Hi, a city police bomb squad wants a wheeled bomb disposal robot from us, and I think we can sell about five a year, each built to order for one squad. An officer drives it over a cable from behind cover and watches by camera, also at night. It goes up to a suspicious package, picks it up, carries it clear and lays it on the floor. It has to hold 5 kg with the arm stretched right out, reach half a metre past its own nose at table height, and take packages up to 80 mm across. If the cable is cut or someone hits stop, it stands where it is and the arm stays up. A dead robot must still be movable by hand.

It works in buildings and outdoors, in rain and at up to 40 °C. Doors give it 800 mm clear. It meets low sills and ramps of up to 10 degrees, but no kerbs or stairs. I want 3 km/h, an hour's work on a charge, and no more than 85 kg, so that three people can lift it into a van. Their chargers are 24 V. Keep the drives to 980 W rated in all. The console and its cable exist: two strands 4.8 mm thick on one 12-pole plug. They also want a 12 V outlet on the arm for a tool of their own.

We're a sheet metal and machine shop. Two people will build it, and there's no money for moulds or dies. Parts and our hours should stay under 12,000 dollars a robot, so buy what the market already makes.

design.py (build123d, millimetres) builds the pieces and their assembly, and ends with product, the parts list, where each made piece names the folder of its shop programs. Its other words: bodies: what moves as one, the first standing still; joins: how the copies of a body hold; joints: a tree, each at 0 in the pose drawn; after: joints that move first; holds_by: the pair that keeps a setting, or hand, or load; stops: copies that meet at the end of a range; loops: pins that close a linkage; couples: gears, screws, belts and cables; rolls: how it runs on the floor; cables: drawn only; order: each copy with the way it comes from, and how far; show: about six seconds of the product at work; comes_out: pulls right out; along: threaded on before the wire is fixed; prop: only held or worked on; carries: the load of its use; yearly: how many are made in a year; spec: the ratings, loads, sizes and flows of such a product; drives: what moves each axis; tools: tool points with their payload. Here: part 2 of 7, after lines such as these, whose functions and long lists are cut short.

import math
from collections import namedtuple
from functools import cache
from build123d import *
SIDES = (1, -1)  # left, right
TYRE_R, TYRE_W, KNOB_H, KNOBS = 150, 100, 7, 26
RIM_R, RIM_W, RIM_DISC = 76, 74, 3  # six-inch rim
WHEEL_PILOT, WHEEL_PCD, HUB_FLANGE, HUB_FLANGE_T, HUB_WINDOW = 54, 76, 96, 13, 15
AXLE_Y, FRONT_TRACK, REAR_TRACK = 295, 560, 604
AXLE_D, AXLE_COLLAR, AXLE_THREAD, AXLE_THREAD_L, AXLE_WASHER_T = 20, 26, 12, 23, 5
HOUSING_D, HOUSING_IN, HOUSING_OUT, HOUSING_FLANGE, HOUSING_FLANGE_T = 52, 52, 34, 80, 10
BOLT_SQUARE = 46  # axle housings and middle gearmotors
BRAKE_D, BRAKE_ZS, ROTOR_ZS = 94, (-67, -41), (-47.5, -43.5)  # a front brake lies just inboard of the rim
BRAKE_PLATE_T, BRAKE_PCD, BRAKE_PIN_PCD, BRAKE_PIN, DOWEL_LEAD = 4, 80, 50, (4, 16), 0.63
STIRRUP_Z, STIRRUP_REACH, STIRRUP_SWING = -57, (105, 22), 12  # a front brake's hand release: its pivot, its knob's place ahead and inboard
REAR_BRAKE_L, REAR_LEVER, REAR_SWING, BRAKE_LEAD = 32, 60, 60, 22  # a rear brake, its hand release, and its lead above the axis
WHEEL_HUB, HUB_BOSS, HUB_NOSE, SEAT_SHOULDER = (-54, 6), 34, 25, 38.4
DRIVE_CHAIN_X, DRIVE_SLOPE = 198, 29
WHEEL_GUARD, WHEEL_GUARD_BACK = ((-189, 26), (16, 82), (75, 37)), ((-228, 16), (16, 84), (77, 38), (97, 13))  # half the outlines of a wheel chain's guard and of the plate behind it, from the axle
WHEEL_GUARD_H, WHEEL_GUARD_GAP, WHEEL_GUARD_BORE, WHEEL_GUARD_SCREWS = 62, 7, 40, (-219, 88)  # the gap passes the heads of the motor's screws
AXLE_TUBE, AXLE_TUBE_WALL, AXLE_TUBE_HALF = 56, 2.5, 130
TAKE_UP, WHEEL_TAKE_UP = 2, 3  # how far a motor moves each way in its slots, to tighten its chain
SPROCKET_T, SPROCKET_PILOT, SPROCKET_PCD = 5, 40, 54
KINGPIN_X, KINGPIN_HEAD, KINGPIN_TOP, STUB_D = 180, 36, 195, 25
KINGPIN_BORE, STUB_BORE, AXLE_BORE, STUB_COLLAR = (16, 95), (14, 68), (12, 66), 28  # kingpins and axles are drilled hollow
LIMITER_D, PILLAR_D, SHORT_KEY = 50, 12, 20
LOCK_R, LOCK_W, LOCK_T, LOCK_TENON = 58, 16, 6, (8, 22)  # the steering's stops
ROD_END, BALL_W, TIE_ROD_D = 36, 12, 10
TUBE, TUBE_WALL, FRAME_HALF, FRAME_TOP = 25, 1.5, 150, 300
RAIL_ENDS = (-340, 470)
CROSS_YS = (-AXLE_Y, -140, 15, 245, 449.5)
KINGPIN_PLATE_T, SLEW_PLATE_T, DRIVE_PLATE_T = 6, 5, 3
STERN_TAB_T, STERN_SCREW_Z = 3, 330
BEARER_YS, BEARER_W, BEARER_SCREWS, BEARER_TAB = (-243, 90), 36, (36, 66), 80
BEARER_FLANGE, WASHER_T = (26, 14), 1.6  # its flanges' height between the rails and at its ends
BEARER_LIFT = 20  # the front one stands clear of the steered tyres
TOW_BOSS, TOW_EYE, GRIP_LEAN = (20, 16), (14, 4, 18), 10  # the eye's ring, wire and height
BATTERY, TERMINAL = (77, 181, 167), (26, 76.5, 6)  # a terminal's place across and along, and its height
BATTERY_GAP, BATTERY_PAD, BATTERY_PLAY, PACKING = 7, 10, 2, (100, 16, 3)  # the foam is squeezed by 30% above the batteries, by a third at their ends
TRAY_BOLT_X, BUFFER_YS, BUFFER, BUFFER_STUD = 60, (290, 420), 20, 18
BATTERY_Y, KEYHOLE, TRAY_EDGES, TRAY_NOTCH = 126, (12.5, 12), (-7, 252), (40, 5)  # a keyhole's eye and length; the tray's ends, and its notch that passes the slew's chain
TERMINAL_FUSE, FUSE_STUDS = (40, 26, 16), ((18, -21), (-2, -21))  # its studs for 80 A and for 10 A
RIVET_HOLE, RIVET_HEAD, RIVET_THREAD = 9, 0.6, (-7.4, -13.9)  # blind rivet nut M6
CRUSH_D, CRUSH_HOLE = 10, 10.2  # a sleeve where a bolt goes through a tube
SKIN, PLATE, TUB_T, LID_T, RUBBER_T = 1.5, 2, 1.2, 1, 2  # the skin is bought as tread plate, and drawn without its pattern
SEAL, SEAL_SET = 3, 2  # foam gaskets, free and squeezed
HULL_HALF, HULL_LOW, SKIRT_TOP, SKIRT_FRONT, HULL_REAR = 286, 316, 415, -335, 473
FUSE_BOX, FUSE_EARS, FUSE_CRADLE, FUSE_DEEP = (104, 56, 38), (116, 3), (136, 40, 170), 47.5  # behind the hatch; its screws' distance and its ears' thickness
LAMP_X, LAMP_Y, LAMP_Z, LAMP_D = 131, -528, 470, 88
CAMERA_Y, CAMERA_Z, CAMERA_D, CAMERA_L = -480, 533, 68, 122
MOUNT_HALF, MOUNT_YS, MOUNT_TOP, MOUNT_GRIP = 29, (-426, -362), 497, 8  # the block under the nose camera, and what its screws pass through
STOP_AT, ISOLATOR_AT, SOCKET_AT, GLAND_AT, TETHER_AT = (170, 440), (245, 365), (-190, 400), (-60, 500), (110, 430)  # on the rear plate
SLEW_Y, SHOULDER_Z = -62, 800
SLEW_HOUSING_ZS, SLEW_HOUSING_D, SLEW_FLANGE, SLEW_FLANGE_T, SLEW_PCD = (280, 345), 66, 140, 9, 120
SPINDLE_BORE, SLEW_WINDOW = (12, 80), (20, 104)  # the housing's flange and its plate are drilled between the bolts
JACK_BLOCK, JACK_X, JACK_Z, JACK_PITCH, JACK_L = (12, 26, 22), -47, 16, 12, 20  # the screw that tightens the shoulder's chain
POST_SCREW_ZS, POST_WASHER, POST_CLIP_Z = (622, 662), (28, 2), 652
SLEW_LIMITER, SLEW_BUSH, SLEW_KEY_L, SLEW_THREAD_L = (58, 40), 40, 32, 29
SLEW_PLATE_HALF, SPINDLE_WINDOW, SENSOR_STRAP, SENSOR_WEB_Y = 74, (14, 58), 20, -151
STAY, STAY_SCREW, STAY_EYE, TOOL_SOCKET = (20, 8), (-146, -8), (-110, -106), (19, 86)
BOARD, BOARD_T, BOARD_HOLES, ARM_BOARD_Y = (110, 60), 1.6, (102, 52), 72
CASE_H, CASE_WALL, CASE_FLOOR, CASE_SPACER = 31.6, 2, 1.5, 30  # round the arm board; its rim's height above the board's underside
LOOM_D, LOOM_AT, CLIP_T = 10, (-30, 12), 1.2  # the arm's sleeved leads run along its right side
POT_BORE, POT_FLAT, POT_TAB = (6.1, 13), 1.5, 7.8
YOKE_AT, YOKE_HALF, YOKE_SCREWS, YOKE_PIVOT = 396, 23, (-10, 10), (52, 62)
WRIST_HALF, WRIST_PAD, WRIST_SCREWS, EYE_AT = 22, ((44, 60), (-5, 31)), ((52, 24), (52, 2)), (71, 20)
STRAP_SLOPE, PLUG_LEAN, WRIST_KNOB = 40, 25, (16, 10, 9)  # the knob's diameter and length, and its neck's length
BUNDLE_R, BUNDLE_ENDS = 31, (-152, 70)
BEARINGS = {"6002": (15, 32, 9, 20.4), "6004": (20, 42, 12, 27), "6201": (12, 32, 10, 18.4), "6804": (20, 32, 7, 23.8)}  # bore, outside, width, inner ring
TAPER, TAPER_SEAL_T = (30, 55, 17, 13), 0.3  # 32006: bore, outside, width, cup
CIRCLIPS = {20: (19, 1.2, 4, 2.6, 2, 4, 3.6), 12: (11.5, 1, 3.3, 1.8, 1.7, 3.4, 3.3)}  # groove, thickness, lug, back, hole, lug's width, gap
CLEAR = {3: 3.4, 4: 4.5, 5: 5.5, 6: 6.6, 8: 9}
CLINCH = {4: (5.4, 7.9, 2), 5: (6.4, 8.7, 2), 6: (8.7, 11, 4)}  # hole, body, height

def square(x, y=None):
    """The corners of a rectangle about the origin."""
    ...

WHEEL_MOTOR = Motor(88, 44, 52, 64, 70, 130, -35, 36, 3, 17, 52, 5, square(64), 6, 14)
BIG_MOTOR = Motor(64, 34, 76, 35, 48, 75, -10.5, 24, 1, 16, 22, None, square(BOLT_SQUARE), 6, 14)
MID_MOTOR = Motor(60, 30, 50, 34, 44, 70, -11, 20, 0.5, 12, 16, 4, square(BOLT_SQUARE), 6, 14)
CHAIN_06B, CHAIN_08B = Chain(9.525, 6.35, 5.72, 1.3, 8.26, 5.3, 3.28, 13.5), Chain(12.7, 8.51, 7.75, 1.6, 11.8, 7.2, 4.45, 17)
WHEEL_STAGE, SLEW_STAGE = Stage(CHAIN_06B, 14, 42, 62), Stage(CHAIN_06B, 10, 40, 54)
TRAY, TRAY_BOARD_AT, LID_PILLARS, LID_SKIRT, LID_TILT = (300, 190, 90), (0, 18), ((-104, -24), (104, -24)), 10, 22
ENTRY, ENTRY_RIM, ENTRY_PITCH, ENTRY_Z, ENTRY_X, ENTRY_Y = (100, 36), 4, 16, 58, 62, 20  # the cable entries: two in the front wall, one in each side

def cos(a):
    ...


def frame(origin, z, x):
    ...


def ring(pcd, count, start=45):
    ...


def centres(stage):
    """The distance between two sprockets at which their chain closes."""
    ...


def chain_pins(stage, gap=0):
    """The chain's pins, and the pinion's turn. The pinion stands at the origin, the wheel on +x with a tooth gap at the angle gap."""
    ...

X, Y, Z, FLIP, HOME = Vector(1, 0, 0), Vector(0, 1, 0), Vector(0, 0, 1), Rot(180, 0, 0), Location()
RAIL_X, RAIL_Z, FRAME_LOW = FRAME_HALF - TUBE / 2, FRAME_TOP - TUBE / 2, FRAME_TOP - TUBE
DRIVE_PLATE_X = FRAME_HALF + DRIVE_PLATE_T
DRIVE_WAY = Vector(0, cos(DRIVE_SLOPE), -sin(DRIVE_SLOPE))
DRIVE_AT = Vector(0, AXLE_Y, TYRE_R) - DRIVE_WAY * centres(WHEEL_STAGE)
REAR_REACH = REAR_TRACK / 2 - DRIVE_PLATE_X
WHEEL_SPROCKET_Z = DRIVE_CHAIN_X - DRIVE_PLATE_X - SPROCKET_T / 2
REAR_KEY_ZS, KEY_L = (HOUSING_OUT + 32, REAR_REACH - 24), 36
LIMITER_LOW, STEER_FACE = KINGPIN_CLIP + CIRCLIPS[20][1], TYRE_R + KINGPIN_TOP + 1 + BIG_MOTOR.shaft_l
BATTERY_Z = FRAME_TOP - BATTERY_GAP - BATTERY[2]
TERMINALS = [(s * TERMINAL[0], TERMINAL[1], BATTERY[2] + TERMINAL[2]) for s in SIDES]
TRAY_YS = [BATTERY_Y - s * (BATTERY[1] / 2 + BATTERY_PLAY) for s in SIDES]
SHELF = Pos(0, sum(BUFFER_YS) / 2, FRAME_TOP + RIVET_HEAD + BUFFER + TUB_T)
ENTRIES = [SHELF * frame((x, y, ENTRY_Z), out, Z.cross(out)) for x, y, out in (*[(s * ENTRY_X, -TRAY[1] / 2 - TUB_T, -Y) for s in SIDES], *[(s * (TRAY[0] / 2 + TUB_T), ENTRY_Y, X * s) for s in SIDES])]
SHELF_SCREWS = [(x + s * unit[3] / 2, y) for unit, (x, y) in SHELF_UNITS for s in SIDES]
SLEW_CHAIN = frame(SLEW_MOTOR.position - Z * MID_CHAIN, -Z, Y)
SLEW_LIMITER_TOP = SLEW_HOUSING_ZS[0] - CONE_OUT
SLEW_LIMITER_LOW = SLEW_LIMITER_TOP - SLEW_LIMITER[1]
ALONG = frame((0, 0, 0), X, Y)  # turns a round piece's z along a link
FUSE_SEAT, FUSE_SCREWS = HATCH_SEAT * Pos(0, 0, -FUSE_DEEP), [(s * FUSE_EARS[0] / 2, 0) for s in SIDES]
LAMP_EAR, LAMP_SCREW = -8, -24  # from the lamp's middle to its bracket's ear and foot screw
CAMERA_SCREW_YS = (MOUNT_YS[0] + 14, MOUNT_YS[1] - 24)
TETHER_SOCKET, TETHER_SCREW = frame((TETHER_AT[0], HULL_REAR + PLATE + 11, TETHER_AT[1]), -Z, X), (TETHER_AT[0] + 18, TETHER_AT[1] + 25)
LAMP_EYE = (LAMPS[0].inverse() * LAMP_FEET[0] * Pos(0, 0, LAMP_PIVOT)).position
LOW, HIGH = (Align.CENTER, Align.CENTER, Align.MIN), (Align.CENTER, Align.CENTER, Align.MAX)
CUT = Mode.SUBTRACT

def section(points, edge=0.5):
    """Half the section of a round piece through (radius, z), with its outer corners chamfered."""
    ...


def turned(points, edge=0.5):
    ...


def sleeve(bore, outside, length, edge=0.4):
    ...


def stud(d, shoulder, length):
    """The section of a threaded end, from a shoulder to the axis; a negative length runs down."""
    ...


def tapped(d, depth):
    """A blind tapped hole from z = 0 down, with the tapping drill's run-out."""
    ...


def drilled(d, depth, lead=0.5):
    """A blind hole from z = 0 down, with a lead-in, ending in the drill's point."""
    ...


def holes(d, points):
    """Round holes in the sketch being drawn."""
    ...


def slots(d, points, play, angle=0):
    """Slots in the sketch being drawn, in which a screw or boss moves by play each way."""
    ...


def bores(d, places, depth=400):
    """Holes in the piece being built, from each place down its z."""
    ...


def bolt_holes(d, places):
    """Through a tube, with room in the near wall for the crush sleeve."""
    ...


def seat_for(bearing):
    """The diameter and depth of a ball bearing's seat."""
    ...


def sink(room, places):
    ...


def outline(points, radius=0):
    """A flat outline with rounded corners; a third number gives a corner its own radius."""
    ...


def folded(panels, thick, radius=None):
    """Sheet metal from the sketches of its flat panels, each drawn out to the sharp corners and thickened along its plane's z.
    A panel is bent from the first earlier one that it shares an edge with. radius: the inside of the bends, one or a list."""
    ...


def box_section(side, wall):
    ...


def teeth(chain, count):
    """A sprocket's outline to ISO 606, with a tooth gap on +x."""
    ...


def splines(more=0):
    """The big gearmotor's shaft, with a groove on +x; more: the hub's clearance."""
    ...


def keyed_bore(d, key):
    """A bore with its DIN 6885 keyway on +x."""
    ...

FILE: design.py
def keyseat(radius, z, length, key=6):
    """The room of a DIN 6885 A key on the +x side of a shaft."""
    with BuildPart() as seat:
        with BuildSketch(Plane.YZ.offset(radius - 3.5)):
            with Locations((0, z)):
                SlotOverall(length, key, rotation=90)
        extrude(amount=key)
    return seat.part


# ---- Standard parts

@cache
def make_cap_screw(d, length):
    head = {3: 5.5, 4: 7, 5: 8.5, 6: 10, 8: 13}[d] / 2
    with BuildPart() as screw:
        revolve(section([(0, -length), (d / 2 - 0.5, -length), (d / 2, 0.5 - length), (d / 2, 0), (head, 0), (head, 0.9 * d), (head - 0.1 * d, d), (0, d)], 0), Axis.Z)
        with BuildSketch(Plane.XY.offset(d)):
            RegularPolygon({3: 2.5, 4: 3, 5: 4, 6: 5, 8: 6}[d] / 2, 6, major_radius=False)
        extrude(amount=-0.55 * d, mode=CUT)
    return screw.part


@cache
def make_button_screw(d, length):
    head, high = {3: 5.7, 4: 7.6, 5: 9.5, 6: 10.5, 8: 14}[d] / 2, 0.55 * d
    with BuildPart() as screw:
        revolve(section([(0, -length), (d / 2 - 0.5, -length), (d / 2, 0.5 - length), (d / 2, 0), (head, 0), (head, 0.2 * high), (0.8 * head, 0.65 * high), (0.45 * head, high), (0, high)], 0), Axis.Z)
        with BuildSketch(Plane.XY.offset(high)):
            RegularPolygon({3: 2, 4: 2.5, 5: 3, 6: 4, 8: 5}[d] / 2, 6, major_radius=False)
        extrude(amount=-0.6 * high, mode=CUT)
    return screw.part


@cache
def make_countersunk_screw(d, length):
    """Its top lies on z = 0."""
    with BuildPart() as screw:
        revolve(section([(0, 0), (1.12 * d, 0), *stud(d, -0.62 * d, 0.62 * d - length)], 0), Axis.Z)
        with BuildSketch():
            RegularPolygon({4: 2.5, 6: 4}[d] / 2, 6, major_radius=False)
        extrude(amount=-0.37 * d, mode=CUT)
    return screw.part


@cache
def make_jack_screw():
    """Its hexagon head is turned with an open spanner."""
    with BuildPart() as screw:
        revolve(section([(0, 0), *stud(6, 0, -JACK_L)], 0), Axis.Z)
        with BuildSketch():
            RegularPolygon(5, 6, major_radius=False)
        extrude(amount=4)
    return screw.part


@cache
def make_set_screw(d, length):
    with BuildPart() as screw:
        revolve(section([(0, -length), (d / 2 - 0.6, -length), (d / 2, 0.6 - length), (d / 2, 0), (0, 0)], 0), Axis.Z)
        with BuildSketch():
            RegularPolygon(d / 4, 6, major_radius=False)
        extrude(amount=-0.45 * d, mode=CUT)
    return screw.part


@cache
def make_nut(d, thin=False):
    flats, high, whole = {4: (7, 3.2, 5), 5: (8, 4.7, 6.2), 6: (10, 5.2, 7), 7: (10, 5, 5), 8: (13, 6.8, 9.2), 12: (18, 10.8, 14.4)}[d]
    with BuildPart() as nut:
        with BuildSketch():
            RegularPolygon(flats / 2, 6, major_radius=False)
        extrude(amount={6: 3, 7: 2.5, 8: 4}[d] if thin else high)
        if not thin:
            Cylinder(0.46 * flats, whole, align=LOW)  # the nylon insert's collar
        bores(d, [(0, 0, whole)])
    return nut.part


@cache
def make_clinch_nut(d):
    shank, body, high = CLINCH[d]
    return turned([(d / 2, -0.9), (shank / 2, -0.9), (shank / 2, 0), (body / 2, 0), (body / 2, high), (d / 2, high)], 0)


@cache
def make_rivet_nut():
    """Without the fold that its neck takes when it is set"""
    neck, end = RIVET_THREAD
    return turned([(3, end), (4.45, end), (4.45, 0), (4.95, 0), (4.95, RIVET_HEAD), (3.6, RIVET_HEAD), (3.6, neck), (3, neck)], 0)


@cache
def make_spring_pin(d, length):
    """Slotted, to ISO 8752; it runs down from z = 0."""
    wall = d / 5
    with BuildPart() as pin:
        revolve(section([(d / 2 - wall, -length), (d / 2 - wall / 2, -length), (d / 2, wall - length), (d / 2, -wall), (d / 2 - wall / 2, 0), (d / 2 - wall, 0)], 0), Axis.Z)
        with Locations((0, -d / 2, 0)):
            Box(0.12 * d, d, length, align=HIGH, mode=CUT)
    return pin.part


@cache
def make_dowel(d, length):
    """To ISO 8734; it runs up from its lead, z = 0."""
    with BuildPart() as pin:
        with Locations((0, 0, DOWEL_LEAD)):
            Cylinder(d / 2, length - DOWEL_LEAD, align=LOW)
        fillet(pin.edges().sort_by(Axis.Z)[-1], 0.08 * d)
        Cone(d / 2 - DOWEL_LEAD * math.tan(math.radians(15)), d / 2, DOWEL_LEAD, align=LOW)
    return pin.part


@cache
def make_p_clip(d):
    """About its screw; the cable lies on -x. The two legs are drawn as one"""
    reach, middle = d / 2 + 8, d / 2 + CLIP_T
    with BuildPart() as clip:
        with BuildSketch():
            add(outline([(-reach, -5, 0), (5, -5), (5, 5), (-reach, 5, 0)], 4))
            holes(4.4, [(0, 0)])
        extrude(amount=2 * CLIP_T)
        with Locations(frame((-reach, 0, middle), Y, X)):
            Cylinder(middle - 0.01, 10)
            Cylinder(d / 2, 10, mode=CUT)
    return clip.part


@cache
def make_eye_bolt():
    """M8, to DIN 580."""
    ring_r, wire, middle = TOW_EYE
    with BuildPart() as bolt:
        revolve(section([*stud(8, 0, -13)[::-1], (10, 0), (10, 2.7), (2.2, 6), (0, 6)], 0), Axis.Z)
        with Locations(frame((0, 0, middle), Y, Z)):
            Torus(ring_r, wire)
    return bolt.part


@cache
def make_standoff():
    return sleeve(3, 4.2, 10, 0)


@cache
def make_hexagon_spacer():
    with BuildPart() as spacer:
        with BuildSketch():
            RegularPolygon(2.75, 6, major_radius=False, rotation=30)
        extrude(amount=CASE_SPACER)
        Cylinder(1.5, 6, align=HIGH)
        bores(3, [(0, 0, CASE_SPACER)], 6)
    return spacer.part


@cache
def make_washer(d):
    return sleeve(d + 0.4, 2 * d, WASHER_T, 0)


@cache
def make_post_washer():
    return sleeve(6.4, *POST_WASHER, 0)


def ball_track(size, play):
    """The line between a bearing's rings, with the row of balls that keeps them together."""
    _, _, width, land = BEARINGS[size]
    return [(land / 2 + play + rise, width * share) for rise, share in ((0, 0.3), (1.2, 0.45), (1.2, 0.55), (0, 0.7))]


@cache
def make_inner_ring(size):
    bore, _, width, land = BEARINGS[size]
    return turned([(bore / 2, 0), (land / 2, 0), *ball_track(size, 0), (land / 2, width), (bore / 2, width)], 0.3)


@cache
def make_outer_ring(size):
    """With its two seals, which lie a little under its faces."""
    bore, outside, width, land = BEARINGS[size]
    rim, lip = (7 * outside + bore) / 16, land / 2 + 0.05
    return turned([(lip, 0.3), (rim, 0.3), (rim, 0), (outside / 2, 0), (outside / 2, width), (rim, width), (rim, width - 0.3), (lip, width - 0.3), *ball_track(size, 0.05)[::-1]], 0.3)


@cache
def make_taper_cup():
    _, outside, _, cup = TAPER
    return turned([(21.5, 0), (outside / 2, 0), (outside / 2, cup), (25.5, cup)])


@cache
def make_taper_cone():
    bore, _, width, cup = TAPER
    return turned([(bore / 2, 0), (20, 0), (21.7, 0.8), (25.45, cup), (23, width - 2), (20.5, width), (bore / 2, width)], 0.3)


@cache
def make_taper_seal():
    """A thin steel ring that is clamped to the cone, and whose rim runs on the cup's face."""
    bore, _, width, cup = TAPER
    t = TAPER_SEAL_T
    return turned([(bore / 2, width), (23, width), (26.7, cup + 1.8), (26.7, cup + 0.02), (26.7 + t, cup + 0.02), (26.7 + t, cup + 2), (23.1, width + t), (bore / 2, width + t)], 0)


@cache
def make_circlip(d):
    groove, thick, lug, back, hole, wide, gap = CIRCLIPS[d]
    inner, across = groove / 2, gap / 2 + wide / 2
    with BuildPart() as clip:
        with BuildSketch() as flat:
            with Locations((0, 0.2 * back)):
                Circle(inner + 0.8 * back)
            with Locations((-across, -0.6 * inner), (across, -0.6 * inner)):
                Rectangle(wide, inner + lug, align=(Align.CENTER, Align.MAX))
            Circle(inner + lug, mode=Mode.INTERSECT)
            Circle(inner, mode=CUT)
            Rectangle(gap, inner + 2 * lug, align=(Align.CENTER, Align.MAX), mode=CUT)
            fillet(flat.vertices(), 0.15 * back)
            holes(hole, [(s * across, -math.sqrt((inner + lug - hole) ** 2 - across ** 2)) for s in SIDES])
        extrude(amount=thick)
    return clip.part


@cache
def make_e_clip():
    with BuildPart() as clip:
        with BuildSketch():
            Circle(6)
            Circle(3, mode=CUT)
            Rectangle(12, 5.2, align=(Align.MIN, Align.CENTER), mode=CUT)
        extrude(amount=0.7)
    return clip.part


@cache
def make_key(length):
    return keyseat(AXLE_D / 2, 0, length)


@cache
def make_magnet():
    return turned([(0, 0), (2, 0), (2, 2), (0, 2)], 0)


@cache
def make_tie(width, depth, corner, band=4.8):
    """A cable tie, drawn tight round an outline."""
    with BuildPart() as tie:
        with BuildSketch():
            RectangleRounded(width + 2.4, depth + 2.4, corner + 1.2)
            RectangleRounded(width, depth, corner, mode=CUT)
            with Locations((width / 2 + 3, 0)):
                Rectangle(5, 6)  # its head
        extrude(amount=band)
    return tie.part


# ---- Bought units

@cache
def make_tyre():
    crown, r = 61, TYRE_R - KNOB_H  # the crown's centre, and the carcass
    with BuildPart() as tyre:
        with BuildSketch(Plane.XZ):
            with BuildLine():
                Polyline((86, RIM_W / 2 + 1), (RIM_R, RIM_W / 2), (RIM_R, -RIM_W / 2), (86, -RIM_W / 2 - 1))
                for s in SIDES:
                    ThreePointArc((86, s * (RIM_W / 2 + 1)), (108, s * TYRE_W / 2), (131, s * 41))
                ThreePointArc((131, 41), (r, 0), (131, -41))
            make_face()
        revolve(axis=Axis.Z)
        knobs = []
        for row, (lean, centre, reach) in enumerate(((-52, 104, 44), (-25, crown, 89), (-12.5, crown, 89), (0, crown, 89), (12.5, crown, 89), (25, crown, 89), (52, 104, 44))):
            shift = math.copysign(12, lean) * (abs(lean) > 30)  # the shoulder lugs stand on the sidewall's arc
            shape = [Vector(a, b).rotate(Axis.Z, lean) + Vector(centre, shift) for a, b in ((reach - 11, -7.2), (reach, -6), (reach, 6), (reach - 11, 7.2))]
            knob = Solid.revolve(section([(p.X, p.Y) for p in shape], 0).face(), 250 / KNOBS, Axis.Z)
            knobs += [knob.rotate(Axis.Z, (k + row % 2 / 2 + 0.2) * 360 / KNOBS) for k in range(KNOBS)]
        add(knobs)
    return tyre.part


@cache
def make_rim():
    lip = [(RIM_R, RIM_W / 2), (86, RIM_W / 2 + 1), (86.5, 43), (84, 43), (82, 40), (73, 39), (72, 24), (65, 19)]
    with BuildPart() as rim:
        revolve(section([*lip, (63, 6), (58, RIM_DISC), (WHEEL_PILOT / 2 + 0.2, RIM_DISC), (WHEEL_PILOT / 2 + 0.2, 0), (62, 0), *[(r, -z) for r, z in lip[::-1]]], 0), Axis.Z)
        bores(CLEAR[8], [(*p, 10) for p in ring(WHEEL_PCD, 4)], 20)
        with Locations(Pos(68, 0, 14) * Rot(0, -40, 0)):
            Cylinder(4, 28, align=LOW)  # valve
    return rim.part


@cache
def make_gearmotor(m, fixing="front"):
    """A worm gearmotor: its face on z = 0, the motor toward -x. fixing: tapped in the front, the back or both, or bolted through."""
    with BuildPart() as case:
        with BuildSketch():
            with Locations(((m.nose - m.tail) / 2, 0)):
                RectangleRounded(m.nose + m.tail, m.width, 4)
        extrude(amount=-m.thick)
        Cylinder(m.boss / 2, m.boss_h, align=LOW)
        if m.can:
            with Locations(frame((-m.tail, 0, m.can_z), -X, Y)):
                add(turned([(0, 0), (m.can / 2, 0), (m.can / 2, m.can_l - 6), (m.can / 2 - 3, m.can_l - 3), (m.can / 5, m.can_l - 3), (m.can / 5, m.can_l), (0, m.can_l)], 0))
        bores(m.shaft + 0.1, [(0, 0, m.boss_h)], m.boss_h + 12)
        if fixing in ("front", "both"):
            bores(m.screw, m.holes, m.deep)
        if fixing in ("back", "both"):
            bores(m.screw, [Pos(*p, -m.thick) * FLIP for p in m.holes], m.deep)
        if fixing == "through":
            bores(CLEAR[m.screw], m.holes)
            bores(1.5 * m.screw + 1.6, [Pos(*p, -m.thick) * FLIP for p in m.holes], m.screw + 0.5)
    return case.part


@cache
def make_motor_shaft(m):
    """Splined, keyed on +x, or with a flat there."""
    with BuildPart() as shaft:
        if m.key is None:
            revolve(section([(0, -12), (m.shaft / 2, -12), (m.shaft / 2, m.boss_h), (0, m.boss_h)], 0), Axis.Z)
            extrude(splines(), amount=m.shaft_l)
        else:
            revolve(section([(0, -12), (m.shaft / 2, -12), (m.shaft / 2, m.shaft_l), (0, m.shaft_l)]), Axis.Z)
            with Locations((m.shaft / 2 - (0.1 * m.key if m.key else -1), 0, m.shaft_l)):
                if m.key:
                    Box(m.key, m.key, min(m.shaft_l - m.boss_h - 2, 24), align=HIGH)
                else:
                    Box(4, m.shaft, m.shaft_l - 3, align=HIGH, mode=CUT)
    return shaft.part


@cache
def make_brake():
    r, end = WHEEL_MOTOR.can / 2 - 2, REAR_BRAKE_L
    with BuildPart() as brake:
        revolve(section([(WHEEL_MOTOR.can / 5, -3), (r, -3), (r, end), (0, end), (0, 0), (WHEEL_MOTOR.can / 5, 0)], 1), Axis.Z)
        bores(8.1, [(0, 0, end)], 10)
    return brake.part


@cache
def make_rear_release():
    """Turned past its cam's crest, it holds the armature off and opens a switch."""
    with BuildPart() as lever:
        revolve(section([(0, -10), (4, -10), (4, 0), (8, 0), (8, 6), (0, 6)]), Axis.Z)
        with BuildSketch(Plane.XY.offset(3)):
            SlotCenterPoint((REAR_LEVER / 2, 0), (REAR_LEVER, 0), 9)
        extrude(amount=2)
    return lever.part


@cache
def make_front_brake():
    """Coil, springs, armature and cover plate, about the wheel's middle."""
    (back, front), (a, b), r = BRAKE_ZS, ROTOR_ZS, BRAKE_D / 2
    with BuildPart() as brake:
        revolve(section([(28, back), (r, back), (r, front), (29, front), (29, b + 0.05), (r - 6, b + 0.05), (r - 6, a - 0.05), (28, a - 0.05)]), Axis.Z)
        bores(5, [Pos(*p, back) * FLIP for p in ring(BRAKE_PCD, 3, 0)], 10)
        bores(4.1, [frame((s * r, 0, STIRRUP_Z), X * s, Y) for s in SIDES], 4)
    return brake.part


@cache
def make_front_release():
    """A stirrup on two pins, with its handle on -y. Pulled inboard over its detent, it holds the armature off and opens a switch."""
    inner, (reach, inboard) = BRAKE_D / 2 + 3, STIRRUP_REACH
    with BuildPart() as lever:
        with BuildSketch():
            Circle(inner + 2)
            Circle(inner, mode=CUT)
            with Locations((0, 5)):
                Rectangle(BRAKE_D + 20, BRAKE_D, align=(Align.CENTER, Align.MIN), mode=CUT)
        extrude(amount=4, both=True)
        with Locations(*[frame((s * (inner + 1), 0, 0), X * s, Y) for s in SIDES]):
            Cylinder(2, 7.5, align=HIGH)
        root, knob = Vector(0, -inner - 1, 0), Vector(0, -reach, -inboard)
        with Locations(frame(root, knob - root, X)):
            Cylinder(2.5, (knob - root).length, align=LOW)
        with Locations(knob):
            Sphere(8)
    return lever.part


@cache
def make_brake_rotor():
    """It floats on three dowels in the hub."""
    with BuildPart() as rotor:
        with BuildSketch(Plane.XY.offset(ROTOR_ZS[0])):
            Circle(BRAKE_D / 2 - 7)
            holes(30, [(0, 0)])
            holes(BRAKE_PIN[0] + 0.3, ring(BRAKE_PIN_PCD, 3, 0))
        extrude(amount=ROTOR_ZS[1] - ROTOR_ZS[0])
    return rotor.part


@cache
def make_torque_limiter():
    """It slips before a blow on a front wheel harms the worm. Its two hubs, linings and disc springs are one piece"""
    top, r = STEER_FACE - TYRE_R - BIG_MOTOR.boss_h - 0.2, LIMITER_D / 2
    with BuildPart() as limiter:
        revolve(section([(0, LIMITER_LOW), (16, LIMITER_LOW), (16, KINGPIN_TOP - 12), (r, KINGPIN_TOP - 12), (r, KINGPIN_TOP + 9), (14, KINGPIN_TOP + 9), (14, top), (0, top)]), Axis.Z)
        extrude(Plane.XY.offset(LIMITER_LOW) * keyed_bore(AXLE_D, 6), amount=KINGPIN_TOP + 0.3 - LIMITER_LOW, mode=CUT)
        extrude(Plane.XY.offset(KINGPIN_TOP) * splines(0.05), amount=BIG_MOTOR.shaft_l, mode=CUT)
    return limiter.part


@cache
def make_slew_limiter():
    """It slips before a blow on the arm harms the worm. Hub, linings, pressure plate, disc springs and nut are one piece"""
    (top, low), r, bush = (SLEW_LIMITER_TOP, SLEW_LIMITER_LOW), SLEW_LIMITER[0] / 2, SLEW_BUSH / 2
    a, b = (SLEW_CHAIN.position.Z + s * CHAIN_06B.tooth / 2 for s in SIDES)
    with BuildPart() as limiter:
        revolve(section([(0, top), (18, top), (18, a + 6), (r, a + 6), (r, a), (bush, a), (bush, b), (r, b), (r, b - 5), (23, b - 5), (23, low + 2), (16, low + 2), (16, low), (0, low)]), Axis.Z)
        extrude(Plane.XY.offset(low) * keyed_bore(AXLE_D, 6), amount=SLEW_LIMITER[1], mode=CUT)
    return limiter.part


@cache
def make_slew_sprocket():
    """It is clamped between the limiter's linings."""
    with BuildPart() as sprocket:
        with BuildSketch():
            add(teeth(CHAIN_06B, SLEW_STAGE.large))
            holes(SLEW_BUSH + 0.1, [(0, 0)])
            holes(22, ring(82, 8, 22.5))
        extrude(amount=CHAIN_06B.tooth / 2, both=True)
    return sprocket.part


@cache
def make_hub_sprocket(chain, count, bore, key, hub, back, screw=0):
    """A stock sprocket, ordered bored, keywayed and with its hub turned to size. Teeth about z = 0, the hub down to -back, a set screw opposite the keyway."""
    with BuildPart() as sprocket:
        extrude(teeth(chain, count), amount=chain.tooth / 2, both=True)
        Cylinder(hub / 2, back, align=HIGH)
        extrude(keyed_bore(bore, key) if key else splines(0.05), amount=back, both=True, mode=CUT)
        if screw:
            bores(screw, [frame((0, 0, -(back + chain.tooth / 2) / 2), X, Y)], hub)
    return sprocket.part


@cache
def make_chain(stage, gap=0):
    c, pins = stage.chain, chain_pins(stage, gap)[0]
    links = [Location((p + q) / 2, (0, 0, math.degrees(math.atan2(q.Y - p.Y, q.X - p.X)))) for p, q in zip(pins, pins[1:] + pins[:1])]
    plates = [SlotCenterToCenter(c.pitch, c.height * share).face() for share in (1, 0.88)]  # inner, outer
    parts = [Solid.make_cylinder(r, length, Plane(p - Z * length / 2)) for p in pins for r, length in ((c.roller / 2 - 0.1, c.inner + c.plate), (c.pin / 2, c.width))]
    for k, at in enumerate(links):
        for s in SIDES:
            parts.append(Solid.extrude(plates[k % 2].moved(at * Pos(0, 0, s * (c.inner / 2 + k % 2 * c.plate * 0.9))), Z * s * c.plate))
    with BuildPart() as chain:
        add(parts)
    return chain.part


@cache
def make_rod_end():
    with BuildPart() as body:
        Cylinder(11, 9)
        with Locations(frame((ROD_END, 0, 0), X, Y)):
            Cylinder(6.25, ROD_END - 9.5, align=HIGH)
        with BuildSketch(Plane.YZ.offset(ROD_END)):
            RegularPolygon(7, 6, major_radius=False)
        extrude(amount=-5)
        bores(8, [frame((ROD_END, 0, 0), X, Y)], 16)
        Sphere(7.97, mode=CUT)
    return body.part


@cache
def make_rod_end_ball():
    with BuildPart() as ball:
        Sphere(7.94)
        Box(20, 20, BALL_W, mode=Mode.INTERSECT)
        Cylinder(4, 20, mode=CUT)
    return ball.part


@cache
def make_battery():
    with BuildPart() as battery:
        Box(*BATTERY, align=LOW)
        fillet(battery.edges().filter_by(Axis.Z), 4)
        with Locations(*TERMINALS):
            Box(12, 12, TERMINAL[2], align=HIGH)
        bores(5, TERMINALS, 8)
    return battery.part


@cache
def make_terminal_fuse():
    with BuildPart() as fuse:
        Box(16, 16, 3, align=LOW)
        with Locations((TERMINAL_FUSE[0] / 2 - 11, FUSE_STUDS[0][1], 0)):
            Box(*TERMINAL_FUSE, align=LOW)
        bores(CLEAR[5], [(0, 0, 3)])
    return fuse.part


@cache
def make_buffer():
    with BuildPart() as buffer:
        Cylinder(BUFFER / 2, BUFFER, align=LOW)
        with Locations((0, 0, BUFFER / 2)):
            Cylinder(3, BUFFER + 2 * BUFFER_STUD)
    return buffer.part


@cache
def make_module(size, fins=0):
    """A cased electric unit with two M4 holes underneath."""
    with BuildPart() as module:
        Box(*size[:3], align=LOW)
        fillet(module.edges().filter_by(Axis.Z), 3)
        if fins:
            with Locations((0, 0, size[2])), GridLocations(size[0] / (fins + 1), 0, fins, 1):
                Box(4, size[1], size[2] / 2, align=HIGH, mode=CUT)
        bores(4, [Pos(s * size[3] / 2, 0, 0) * FLIP for s in SIDES], 8)
    return module.part


@cache
def make_fuse_box():
    """The breaker and the fuses lie under its snap-on cover; the leads leave on +y."""
    length, width, high = FUSE_BOX
    with BuildPart() as case:
        with BuildSketch():
            RectangleRounded(length, width, 4)
        extrude(amount=high - 8)
        with BuildSketch():
            RectangleRounded(length - 3, width - 3, 3)
        extrude(amount=high)
        with BuildSketch():
            SlotCenterToCenter(FUSE_EARS[0], 12)
            holes(CLEAR[4], FUSE_SCREWS)
        extrude(amount=FUSE_EARS[1])
    return case.part


@cache
def make_panel_part(hole, neck, head, high, deep):
    """A switch, socket or gland through a panel whose face is z = 0."""
    return turned([(0, high), (head / 2 - 2, high), (head / 2, high - 2), (head / 2, high / 2), (neck / 2, high / 2), (neck / 2, 0), (hole / 2, 0), (hole / 2, -deep), (0, -deep)], 0)


@cache
def make_panel_nut(hole, body):
    with BuildPart() as nut:
        with BuildSketch():
            RegularPolygon(body / 2, 6, major_radius=False)
            Circle(hole / 2, mode=CUT)
        extrude(amount=5)
    return nut.part


@cache
def make_grommet(hole, bore, panel):
    """Its inner lip is a cone, so that it is pushed in from outside."""
    lip, rim, barb = hole / 8, hole / 2 + hole / 6, hole / 2 + hole / 14
    return turned([(bore / 2, lip), (rim, lip), (rim, 0), (hole / 2, 0), (hole / 2, -panel), (barb, -panel), (hole / 2, -panel - lip), (bore / 2, -panel - lip)], 0)


@cache
def make_cable_entry():
    """A rubber plate that snaps into a window. Its twelve membranes, which grip the cables or stay shut, are drawn open"""
    with BuildPart() as entry:
        for z, rim, thick in ((0, ENTRY_RIM, 2), (-TUB_T, 0, TUB_T), (-TUB_T - 1.5, 1.5, 1.5)):
            with BuildSketch(Plane.XY.offset(z)):
                RectangleRounded(ENTRY[0] + 2 * rim, ENTRY[1] + 2 * rim, 4 + rim)
                with GridLocations(ENTRY_PITCH, ENTRY_PITCH, 6, 2):
                    Circle(3.6, mode=CUT)
            extrude(amount=thick)
    return entry.part


@cache
def make_gland():
    with BuildPart() as gland:
        add(make_panel_part(16, 21, 20, 22, 10))
        bores(9, [(0, 0, 22)])
    return gland.part


@cache
def make_lamp_body():
    """It shines along +z from z = 0; y is up."""
    with BuildPart() as body:
        revolve(section([(0, -8), (38, -8), (38, -22), (41, -22), (40, -34), (33, -47), (22, -55), (0, -56)], 0), Axis.Z)
        with BuildSketch(Plane.YZ):
            SlotCenterPoint((LAMP_EYE.Y + 3, LAMP_EYE.Z + 12), (LAMP_EYE.Y, LAMP_EYE.Z), 17)
        extrude(amount=-LAMP_EAR, both=True)
        bores(CLEAR[6], [frame(LAMP_EYE + X * 20, X, Y)])
    return body.part


@cache
def make_lamp_bezel():
    return turned([(35, 0), (41, 0), (LAMP_D / 2, -3), (LAMP_D / 2, -19), (42, -22), (38, -22), (38, -8), (35, -8)], 0)


@cache
def make_lamp_array():
    with BuildPart() as array:
        with Locations((0, 0, -8)):
            Cylinder(35, 6, align=LOW)
        with Locations(*[(*p, -2) for p in [(0, 0), *ring(27, 6, 0), *ring(54, 12, 15)]]):
            add(turned([(0, 0), (6, 0), (2.5, -4), (2, -1.5), (0, -1)], 0), mode=CUT)  # a reflector cup round each LED
    return array.part


@cache
def make_nose_camera():
    r, foot = CAMERA_D / 2, MOUNT_TOP - CAMERA_Z
    with BuildPart() as camera:
        revolve(section([(0, -6), (13, -6), (13, -10), (r - 5, -10), (r - 4, 0), (r, 0), (r, -24), (r - 1.5, -25), (r - 1.5, 10 - CAMERA_L), (r - 9, -CAMERA_L), (0, -CAMERA_L)], 0), Axis.Z)
        bores(15, [(0, 0, -6)], 2)
        for y in CAMERA_SCREW_YS:
            with Locations(frame((0, foot, CAMERA_Y - y), -Y, X)):
                Cylinder(7, 8, align=HIGH)
                Cylinder(2.5, 10, align=HIGH, mode=CUT)
    return camera.part


@cache
def make_camera_leds():
    """The ring of infrared LEDs round the nose camera's lens."""
    with BuildPart() as leds:
        add(sleeve(32, 54, 1, 0))
        with Locations((0, 0, 1)), PolarLocations(21.5, 16):
            Cone(3, 1.8, 3.5, align=LOW)
    return leds.part


@cache
def make_yoke_camera():
    with BuildPart() as camera:
        revolve(section([(0, 34), (9, 34), (9, 36), (17, 36), (18, 42), (20, 42), (20, -28), (15, -33), (0, -33)], 0), Axis.Z)
        Cylinder(7, 2 * YOKE_HALF, rotation=(0, 90, 0))
        bores(5, [frame((s * YOKE_HALF, 0, 0), X * s, Y) for s in SIDES], 10)
    return camera.part


@cache
def make_wrist_camera():
    """It looks along +x; its foot points to +z."""
    with BuildPart() as camera:
        with Locations(ALONG):
            add(turned([(0, 13), (9, 13), (10, 18), (13, 18), (13, -8), (0, -8)]))
        Cylinder(6, WRIST_HALF, align=LOW)
        bores(4, [(0, 0, WRIST_HALF)], 9)
    return camera.part


@cache
def make_wrist_knob():
    """It clamps the wrist camera at the tilt that is set."""
    d, length, neck = WRIST_KNOB
    with BuildPart() as knob:
        revolve(section([(0, neck + length), (d / 2, neck + length), (d / 2, neck), (4.5, neck), (4.5, 0), *stud(4, 0, -10)], 0.8), Axis.Z)
        bores(2, [(*p, neck + length) for p in ring(d + 0.8, 12, 15)], length)  # flutes
    return knob.part


@cache
def make_tool_socket():
    """With its cap on; its threaded neck points down."""
    r, length = TOOL_SOCKET[0] / 2, TOOL_SOCKET[1]
    return turned([(0, -24), (4, -24), (6, -16), (8, -16), (8, 0), (r, 0), (r, 40), (r + 1.5, 40), (r + 1.5, 52), (r - 1, 52), (r - 2, length - 3), (r - 4, length), (0, length)])

@cache
def make_pot():
    """Its bush points to -z from its seat; a tab keeps it from turning."""
    with BuildPart() as pot:
        revolve(section([(3.05, -7), (3.5, -7), (3.5, 0), (8.25, 0), (8.25, 8.5), (0, 8.5), (0, 1), (3.05, 1)], 0), Axis.Z)
        with Locations((0, -POT_TAB + 0.1, 0)):
            Box(2.4, 0.9, 1.5, align=HIGH)
    return pot.part


@cache
def make_pot_shaft():
    with BuildPart() as shaft:
        revolve(section([(0, -20), (3, -20), (3, 1), (0, 1)]), Axis.Z)
        with Locations((0, POT_FLAT + 3, -10)):
            Box(6, 6, 10, align=HIGH, mode=CUT)
    return shaft.part


@cache
def make_reed_switch():
    """Its tip stands 4 below its collar."""
    return turned([(0, -4), (2.5, -4), (2.5, 0), (3.5, 0), (3.5, 9), (0, 9)], 0)


@cache
def make_knob():
    with BuildPart() as knob:
        revolve(section([(0, -15), (2.5, -15), (3, -14.5), (3, 0), (5, 0), (5, 21), (9, 23), (9, 31), (0, 31)], 0), Axis.Z)
    return knob.part


@cache
def make_coupler():
    """The tether's socket; its foot lies on +y."""
    with BuildPart() as coupler:
        revolve(section([(0, -50), (7, -50), (9, -38), (9, 0), (7, 0), (7, -10), (0, -10)], 0), Axis.Z)
        with BuildSketch(Plane(origin=(0, 8, -25), x_dir=X, z_dir=Y)):
            add(outline([(-6, -10, 0), (27, -10), (27, 10), (-6, 10, 0)], 6))
            holes(CLEAR[6], [(TETHER_SCREW[0] - TETHER_AT[0], 0)])
        extrude(amount=3)
    return coupler.part


@cache
def make_tether_plug():
    return turned([(0, -8), (7, -8), (7, 0), (10, 0), (10, 14), (8.5, 14), (8.5, 32), (6.5, 44), (0, 44)], 0)


@cache
def make_cable_grip():
    """A wire stocking, which tightens on the tether as it is pulled, and its loop. The mesh is a plain tube"""
    with BuildPart() as grip:
        with Locations(frame((0, 0, 0), Y, X)):
            Torus(11, 1.25)
        with Locations((0, 0, 11)):
            Cylinder(1.1, 34, align=LOW)
        with Locations((6.2, 0, 38)):
            add(sleeve(10, 12, 110, 0))
    return grip.part


@cache
def make_hand_plug():
    """The jaw motor's lead parts here when the hand is taken off."""
    r = LOOM_D / 2
    return turned([(0, -44), (2.5, -44), (r + 1, -32), (r + 1, -12), (r, -10), (r, 9), (3, 14), (0, 14)], 0)


@cache
def make_bundle():
    """Seven sticks, as the practice load."""
    r = BUNDLE_R / 2.95
    with BuildPart() as bundle:
        for k, p in enumerate([(0, 0), *ring(2 * (BUNDLE_R - r), 6, 0)]):
            with Locations((*p, BUNDLE_ENDS[0] + k % 3 * 3)):
                add(turned([(0, 0), (r, 0), (r, BUNDLE_ENDS[1] - BUNDLE_ENDS[0] - 6), (0, BUNDLE_ENDS[1] - BUNDLE_ENDS[0] - 6)], 3))
    return bundle.part


@cache
def make_tape(width):
    r = BUNDLE_R / 2.95
    with BuildPart() as tape:
        with BuildSketch():
            for more, mode in ((0.6, Mode.ADD), (0, CUT)):
                add(outline(ring(2 * (BUNDLE_R - r + (r + more) / cos(30)), 6, 0), r + more), mode=mode)
        extrude(amount=width / 2, both=True)
    return tape.part


# ---- Frame

@cache
def make_rail():
    """z runs to the rear, y down."""
    with BuildPart() as rail:
        extrude(Plane.XY.offset(RAIL_ENDS[0]) * box_section(TUBE, TUBE_WALL), amount=RAIL_ENDS[1] - RAIL_ENDS[0])
        bolt_holes(6, [frame((0, -TUBE / 2, y), -Y, X) for y in BEARER_YS])
        bores(RIVET_HOLE, [frame((0, -TUBE / 2, y), -Y, X) for y in BUFFER_YS], TUBE / 2)
    return rail.part


@cache
def make_cross_tube():
    with BuildPart() as tube:
        extrude(box_section(TUBE, TUBE_WALL), amount=FRAME_HALF - TUBE, both=True)
        bores(RIVET_HOLE, [frame((TUBE / 2, 0, k * TRAY_BOLT_X), X, Y) for k in (-1, 0, 1)], TUBE / 2)  # for rivet nuts, or as drains
    return tube.part


@cache
def make_crush_sleeve():
    return sleeve(CLEAR[6], CRUSH_D, TUBE - TUBE_WALL)


@cache
def make_bearer_spacer():
    return sleeve(CLEAR[6], 20, BEARER_LIFT)


@cache
def make_tow_boss():
    """Welded to the last cross tube, it takes the eye for the tether's grip and for a tow rope."""
    with BuildPart() as boss:
        Cylinder(TOW_BOSS[0] / 2, TOW_BOSS[1], align=HIGH)
        bores(8, [HOME])
    return boss.part


@cache
def make_stern_tab():
    """It closes a rail's end, and carries the hull's rear plate; y is up."""
    with BuildPart() as tab:
        with BuildSketch():
            add(outline([(-TUBE / 2, FRAME_LOW, 3), (TUBE / 2, FRAME_LOW, 3), (TUBE / 2, STERN_SCREW_Z + TUBE / 2), (-TUBE / 2, STERN_SCREW_Z + TUBE / 2)], 8))
            holes(CLINCH[6][0], [(0, STERN_SCREW_Z)])
        extrude(amount=STERN_TAB_T)
    return tab.part


@cache
def make_kingpin_plate():
    """About the kingpin; x runs outward."""
    r, inner = HOUSING_FLANGE / 2 + 2, FRAME_HALF - TUBE - 30 - KINGPIN_X
    with BuildPart() as plate:
        with BuildSketch():
            Circle(r)
            add(outline([(0, -r, 0), (0, r, 0), (inner + 25, r), (inner, 18), (inner, -18), (inner + 25, -r)], 6))
            holes(HOUSING_D + 0.4, [(0, 0)])
            holes(CLEAR[6], square(BOLT_SQUARE))
            with Locations((-LOCK_R, -(LOCK_W + sum(LOCK_TENON)) / 2)):
                Rectangle(LOCK_T + 0.2, LOCK_TENON[1] - LOCK_TENON[0] + 0.2, mode=CUT)
        extrude(amount=KINGPIN_PLATE_T)
    return plate.part


@cache
def make_lock_tab():
    """It hangs from the kingpin plate; the knuckle's lug meets its edge x = 0."""
    (a, b), low = LOCK_TENON, -HOUSING_OUT - LOCK_T - 3
    with BuildPart() as tab:
        extrude(outline([(0, 0), (0, low), (10, low, 3), (a + b, -4), (a + b, 0), (b, 0), (b, KINGPIN_PLATE_T - 0.5), (a, KINGPIN_PLATE_T - 0.5), (a, 0)]), amount=LOCK_T, dir=Z)
    return tab.part


@cache
def make_slew_plate():
    front, rear, motor = CROSS_YS[1] - SLEW_Y - 6, CROSS_YS[2] - SLEW_Y + 6, -centres(SLEW_STAGE)
    half = [(50, rear), (SLEW_PLATE_HALF, 20), (SLEW_PLATE_HALF, -20), (50, front), (34, motor - 33)]
    with BuildPart() as plate:
        with BuildSketch():
            add(outline(half + [(-x, y) for x, y in half[::-1]], 5))
            holes(SLEW_HOUSING_D + 0.4, [(0, 0)])
            holes(CLEAR[8], ring(SLEW_PCD, 6, 0))
            holes(SLEW_WINDOW[0], ring(SLEW_WINDOW[1], 6, 30))
            slots(CLEAR[6], [(x, y + motor) for x, y in MID_MOTOR.holes], TAKE_UP, 90)
            holes(36, [(0, motor)])  # a window over the motor
        extrude(amount=SLEW_PLATE_T)
    return plate.part


@cache
def make_drive_plate():
    """x runs to the rear, y up."""
    motor, axle = (DRIVE_AT.Y, DRIVE_AT.Z), (AXLE_Y, TYRE_R)
    with BuildPart() as plate:
        with BuildSketch():
            add(outline([(112, FRAME_TOP - 7, 4), (112, 182, 12), (262, 110, 20), (336, 110, 22), (336, 175, 30), (366, FRAME_TOP - 7, 4)]))
            with Locations(Pos(*axle) * Rot(0, 0, -DRIVE_SLOPE)):  # the back of the chain's guard
                add(outline([*WHEEL_GUARD_BACK, *[(x, -y) for x, y in WHEEL_GUARD_BACK[::-1]]], 6).face())
            slots(WHEEL_MOTOR.boss + 0.4, [motor], WHEEL_TAKE_UP, -DRIVE_SLOPE)
            slots(CLEAR[6], [(motor[0] + a, motor[1] + b) for a, b in WHEEL_MOTOR.holes], WHEEL_TAKE_UP, -DRIVE_SLOPE)
            holes(HOUSING_D + 0.4, [axle])
            holes(CLEAR[6], [(axle[0] + a, axle[1] + b) for a, b in square(BOLT_SQUARE)])
            holes(5, [(AXLE_Y + x * DRIVE_WAY.Y, TYRE_R + x * DRIVE_WAY.Z) for x in WHEEL_GUARD_SCREWS])
        extrude(amount=DRIVE_PLATE_T)
    return plate.part


@cache
def make_hull_bearer():
    """A channel, open upward, by whose ends the robot can be lifted."""
    x, y, (high, low) = HULL_HALF - PLATE, BEARER_W / 2 - PLATE, BEARER_FLANGE
    with BuildSketch(Plane(origin=(0, 0, PLATE), x_dir=X, z_dir=-Z)) as web:
        Rectangle(2 * x, 2 * y)
        holes(CLEAR[6], [(s * RAIL_X, 0) for s in SIDES])
    flanges, tabs, end, w = [], [], x - 2 * PLATE, y - PLATE
    for s in SIDES:
        half = [(end, PLATE, 0), (end, low, 4), (FRAME_HALF, high, 20)]
        with BuildSketch(Plane(origin=(0, s * y, 0), x_dir=-X * s, z_dir=Y * s)) as flange:
            add(outline(half + [(-a, b, r) for a, b, r in half[::-1]]))
        with BuildSketch(Plane(origin=(s * x, 0, 0), x_dir=Y * s, z_dir=X * s)) as tab:
            add(outline([(-w, PLATE, 0), (w, PLATE, 0), (w, BEARER_TAB), (-w, BEARER_TAB)], 6))
            holes(CLINCH[6][0], [(0, z) for z in BEARER_SCREWS])
        flanges.append(flange)
        tabs.append(tab)
    return folded([web, *tabs, *flanges], PLATE)


@cache
def make_battery_tray():
    """It is lifted over four screws that stand 4 loose, and pushed forward: it then hangs by its keyholes while they are tightened. A fifth screw locks it."""
    (front, rear), half, w = TRAY_YS, BATTERY[0] + 1.5, BATTERY[0] + 1.5 - PLATE
    seat, (eye, slide), (notch, back) = FRAME_LOW - RIVET_HEAD - BATTERY_Z, KEYHOLE, TRAY_NOTCH
    with BuildSketch(Plane(origin=(0, 0, 0), x_dir=X, z_dir=-Z)) as floor:
        add(outline([(-half, -front), (half, -front), (half, -rear), (-half, -rear)]))
        with Locations((0, -BATTERY_Y)), GridLocations(BATTERY[0], 0, 2, 1):
            RectangleRounded(45, BATTERY[1] - 30, 12, mode=CUT)  # a window under each battery
    panels = [floor]
    for s in SIDES:
        with BuildSketch(Plane(origin=(s * half, 0, 0), x_dir=Y * s, z_dir=X * s)) as lip:
            add(outline([(s * (front + PLATE), 0, 0), (s * (rear - PLATE), 0, 0), (s * (rear - PLATE), 28), (s * (front + PLATE), 28)], 5))
        panels.append(lip)
    for s, y in zip(SIDES, (rear, front)):
        with BuildSketch(Plane(origin=(0, y, 0), x_dir=-X * s, z_dir=Y * s)) as wall:
            add(outline([(-w, 0), (w, 0), (w, seat), (-w, seat)]))
            with Locations((0, seat / 2)):
                RectangleRounded(96, seat - 44, 15, mode=CUT)
        panels.append(wall)
    ends = ([(w, front, 0), (w, TRAY_EDGES[0], 5), (notch + 6, TRAY_EDGES[0], 3), (notch - 6, back, 3)], [(w, rear, 0), (w, TRAY_EDGES[1], 5)])
    for edge, y in zip(ends, CROSS_YS[2:]):
        with BuildSketch(Plane(origin=(0, 0, seat), x_dir=X, z_dir=-Z)) as flange:
            add(outline([(a, -b, r) for a, b, r in edge] + [(-a, -b, r) for a, b, r in edge[::-1]]))
            slots(CLEAR[6], [(k * TRAY_BOLT_X, slide / 2 - y) for k in SIDES], slide / 2, 90)
            holes(eye, [(k * TRAY_BOLT_X, slide - y) for k in SIDES])
            if y < BATTERY_Y:
                holes(CLEAR[6], [(0, -y)])
        panels.append(flange)
    return folded(panels, PLATE)


@cache
def make_battery_pad():
    with BuildPart() as pad:
        with BuildSketch():
            RectangleRounded(2 * BATTERY[0] - 4, BEARER_W - 4 * PLATE, 4)
        extrude(amount=BATTERY_PAD)
    return pad.part


@cache
def make_battery_packing():
    with BuildPart() as block:
        with BuildSketch():
            RectangleRounded(*PACKING[:2], 4)
        extrude(amount=PACKING[2])
    return block.part


def box_walls(size, high, thick, windows=()):
    """The four walls of a folded box that stands on z = 0, or hangs from it; windows: the places of its cable entries."""
    walls, up = [], math.copysign(1, high)
    for out, reach, half in [(way * s, size[k] / 2, size[1 - k] / 2) for k, way in enumerate((X, Y)) for s in SIDES]:
        plane = Plane(origin=out * reach, x_dir=Z.cross(out), z_dir=out)
        side = [(half - thick, 0), (half - thick, 2 * thick * up), (half - 0.1, 3 * thick * up), (half - 0.1, high)]
        with BuildSketch(plane) as wall:
            add(outline(side + [(-x, y) for x, y in side[::-1]]))
            for p in (plane.to_local_coords(at.position) for at in windows):
                if p.Z > 0:
                    with Locations((p.X, p.Y)):
                        RectangleRounded(*ENTRY, 4, mode=CUT)
        walls.append(wall)
    return walls


@cache
def make_electronics_tray():
    """A tub, whose floor's top is z = 0. A bead of sealant closes its four corners."""
    under = lambda points: [(x, -y) for x, y in points]
    with BuildSketch(Plane(origin=(0, 0, 0), x_dir=X, z_dir=-Z)) as floor:
        Rectangle(*TRAY[:2])
        holes(CLEAR[6], square(2 * RAIL_X, BUFFER_YS[1] - BUFFER_YS[0]))
        holes(CLEAR[4], under([*SHELF_SCREWS, *LID_PILLARS]))
        holes(4.2, under([(TRAY_BOARD_AT[0] + x, TRAY_BOARD_AT[1] + y) for x, y in square(*BOARD_HOLES)]))
    return folded([floor, *box_walls(TRAY, TRAY[2], TUB_T, [SHELF.inverse() * at for at in ENTRIES])], TUB_T)


LID_SIZE = [side + 2 * TUB_T + 2 for side in TRAY[:2]]


@cache
def make_electronics_lid():
    with BuildSketch() as top:
        Rectangle(*LID_SIZE)
        holes(CLEAR[4], LID_PILLARS)
    return folded([top, *box_walls(LID_SIZE, -LID_SKIRT, LID_T)], LID_T)


def gasket(size, width, corner, thick, screws=()):
    """A frame of foam."""
    with BuildPart() as seal:
        with BuildSketch():
            RectangleRounded(*size, corner)
            RectangleRounded(size[0] - 2 * width, size[1] - 2 * width, max(corner - width, 3), mode=CUT)
            if screws:
                with Locations(*screws):
                    Circle(9)
                holes(CLEAR[5], screws)
        extrude(amount=thick)
    return seal.part


@cache
def make_lid_gasket():
    return gasket([side - 2 * LID_T for side in LID_SIZE], 8, 1, SEAL)


@cache
def make_lid_pillar():
    with BuildPart() as pillar:
        Cylinder(5, TRAY[2] + SEAL_SET, align=LOW)
        sink(tapped(4, 9), [FLIP, Pos(0, 0, TRAY[2] + SEAL_SET)])
    return pillar.part


# ---- Running gear

@cache
def make_axle_housing():
    """Two 6004 seats. It carries a rear axle, or stands upright for a kingpin."""
    (seat, width), r = seat_for("6004"), HOUSING_D / 2
    with BuildPart() as housing:
        revolve(section([(seat / 2, -HOUSING_IN), (r, -HOUSING_IN), (r, 0), (HOUSING_FLANGE / 2, 0), (HOUSING_FLANGE / 2, HOUSING_FLANGE_T), (r, HOUSING_FLANGE_T), (r, HOUSING_OUT),
                         (seat / 2, HOUSING_OUT), (seat / 2, HOUSING_OUT - width), (SEAT_SHOULDER / 2, HOUSING_OUT - width), (SEAT_SHOULDER / 2, width - HOUSING_IN), (seat / 2, width - HOUSING_IN)]), Axis.Z)
        bores(6, [(*p, HOUSING_FLANGE_T) for p in square(BOLT_SQUARE)], HOUSING_FLANGE_T)
    return housing.part


@cache
def make_axle_tube():
    """It joins the two rear housings to one beam, so that the drive plates aren't bent. With them it is the frame's welding gauge."""
    r, socket, floor = AXLE_TUBE / 2, HOUSING_D / 2 + 0.025, DRIVE_PLATE_X - HOUSING_IN - 0.2
    half = [(r, AXLE_TUBE_HALF), (socket + 0.5, AXLE_TUBE_HALF), (socket, AXLE_TUBE_HALF - 0.5), (socket, floor), (r - AXLE_TUBE_WALL, floor)]
    return turned(half + [(x, -z) for x, z in half[::-1]], 0)


@cache
def make_rear_axle():
    end, r = REAR_REACH + WHEEL_HUB[1] - 1, AXLE_D / 2
    with BuildPart() as axle:
        revolve(section([(0, -HOUSING_IN - 5), (AXLE_COLLAR / 2, -HOUSING_IN - 5), (AXLE_COLLAR / 2, -HOUSING_IN), (r, -HOUSING_IN), (r, end), *stud(AXLE_THREAD, end, AXLE_THREAD_L)]), Axis.Z)
        sink(drilled(*AXLE_BORE), [Pos(0, 0, -HOUSING_IN - 5) * FLIP])
        for z in REAR_KEY_ZS:
            add(keyseat(r, z, KEY_L), mode=CUT)
    return axle.part


@cache
def make_axle_spacer():
    return sleeve(AXLE_D + 0.5, AXLE_COLLAR, HOUSING_IN + HOUSING_OUT - 2 * BEARINGS["6004"][2])


@cache
def make_axle_washer():
    with BuildPart() as washer:
        with BuildSketch():
            Circle(AXLE_COLLAR / 2)
            holes(AXLE_THREAD + 0.5, [(0, 0)])
        extrude(amount=AXLE_WASHER_T)
    return washer.part


@cache
def make_sprocket_hub():
    face, end = WHEEL_SPROCKET_Z + SPROCKET_T, REAR_REACH + WHEEL_HUB[0]
    with BuildPart() as hub:
        revolve(section([(AXLE_D / 2, HOUSING_OUT), (HUB_NOSE / 2, HOUSING_OUT), (HUB_NOSE / 2, HOUSING_OUT + 3), (SPROCKET_PILOT / 2, HOUSING_OUT + 3), (SPROCKET_PILOT / 2, face),
                         (35, face), (35, face + 11), (18, face + 11), (18, end), (AXLE_D / 2, end)]), Axis.Z)
        extrude(keyed_bore(AXLE_D, 6), amount=end, mode=CUT)
        bores(6, [(*p, face + 11) for p in ring(SPROCKET_PCD, 6, 30)], 11)
    return hub.part


@cache
def make_wheel_hub():
    with BuildPart() as hub:
        revolve(section([(AXLE_D / 2, WHEEL_HUB[0]), (HUB_BOSS / 2, WHEEL_HUB[0]), (HUB_BOSS / 2, -HUB_FLANGE_T), (HUB_FLANGE / 2, -HUB_FLANGE_T), (HUB_FLANGE / 2, 0), (WHEEL_PILOT / 2, 0),
                         (WHEEL_PILOT / 2, WHEEL_HUB[1]), (AXLE_D / 2, WHEEL_HUB[1])]), Axis.Z)
        extrude(keyed_bore(AXLE_D, 6), amount=-WHEEL_HUB[0], both=True, mode=CUT)
        bores(8, ring(WHEEL_PCD, 4), HUB_FLANGE_T)
        bores(HUB_WINDOW, ring(WHEEL_PCD, 4, 0), HUB_FLANGE_T)
    return hub.part


@cache
def make_wheel_sprocket():
    with BuildPart() as sprocket:
        with BuildSketch():
            add(teeth(CHAIN_06B, WHEEL_STAGE.large))
            holes(SPROCKET_PILOT + 0.2, [(0, 0)])
            holes(CLEAR[6], ring(SPROCKET_PCD, 6, 30))
            for k in range(6):
                SlotArc(Edge.make_circle(45, start_angle=60 * k - 12, end_angle=60 * k + 12), 20, mode=CUT)  # windows between the spokes
        extrude(amount=SPROCKET_T)
    return sprocket.part
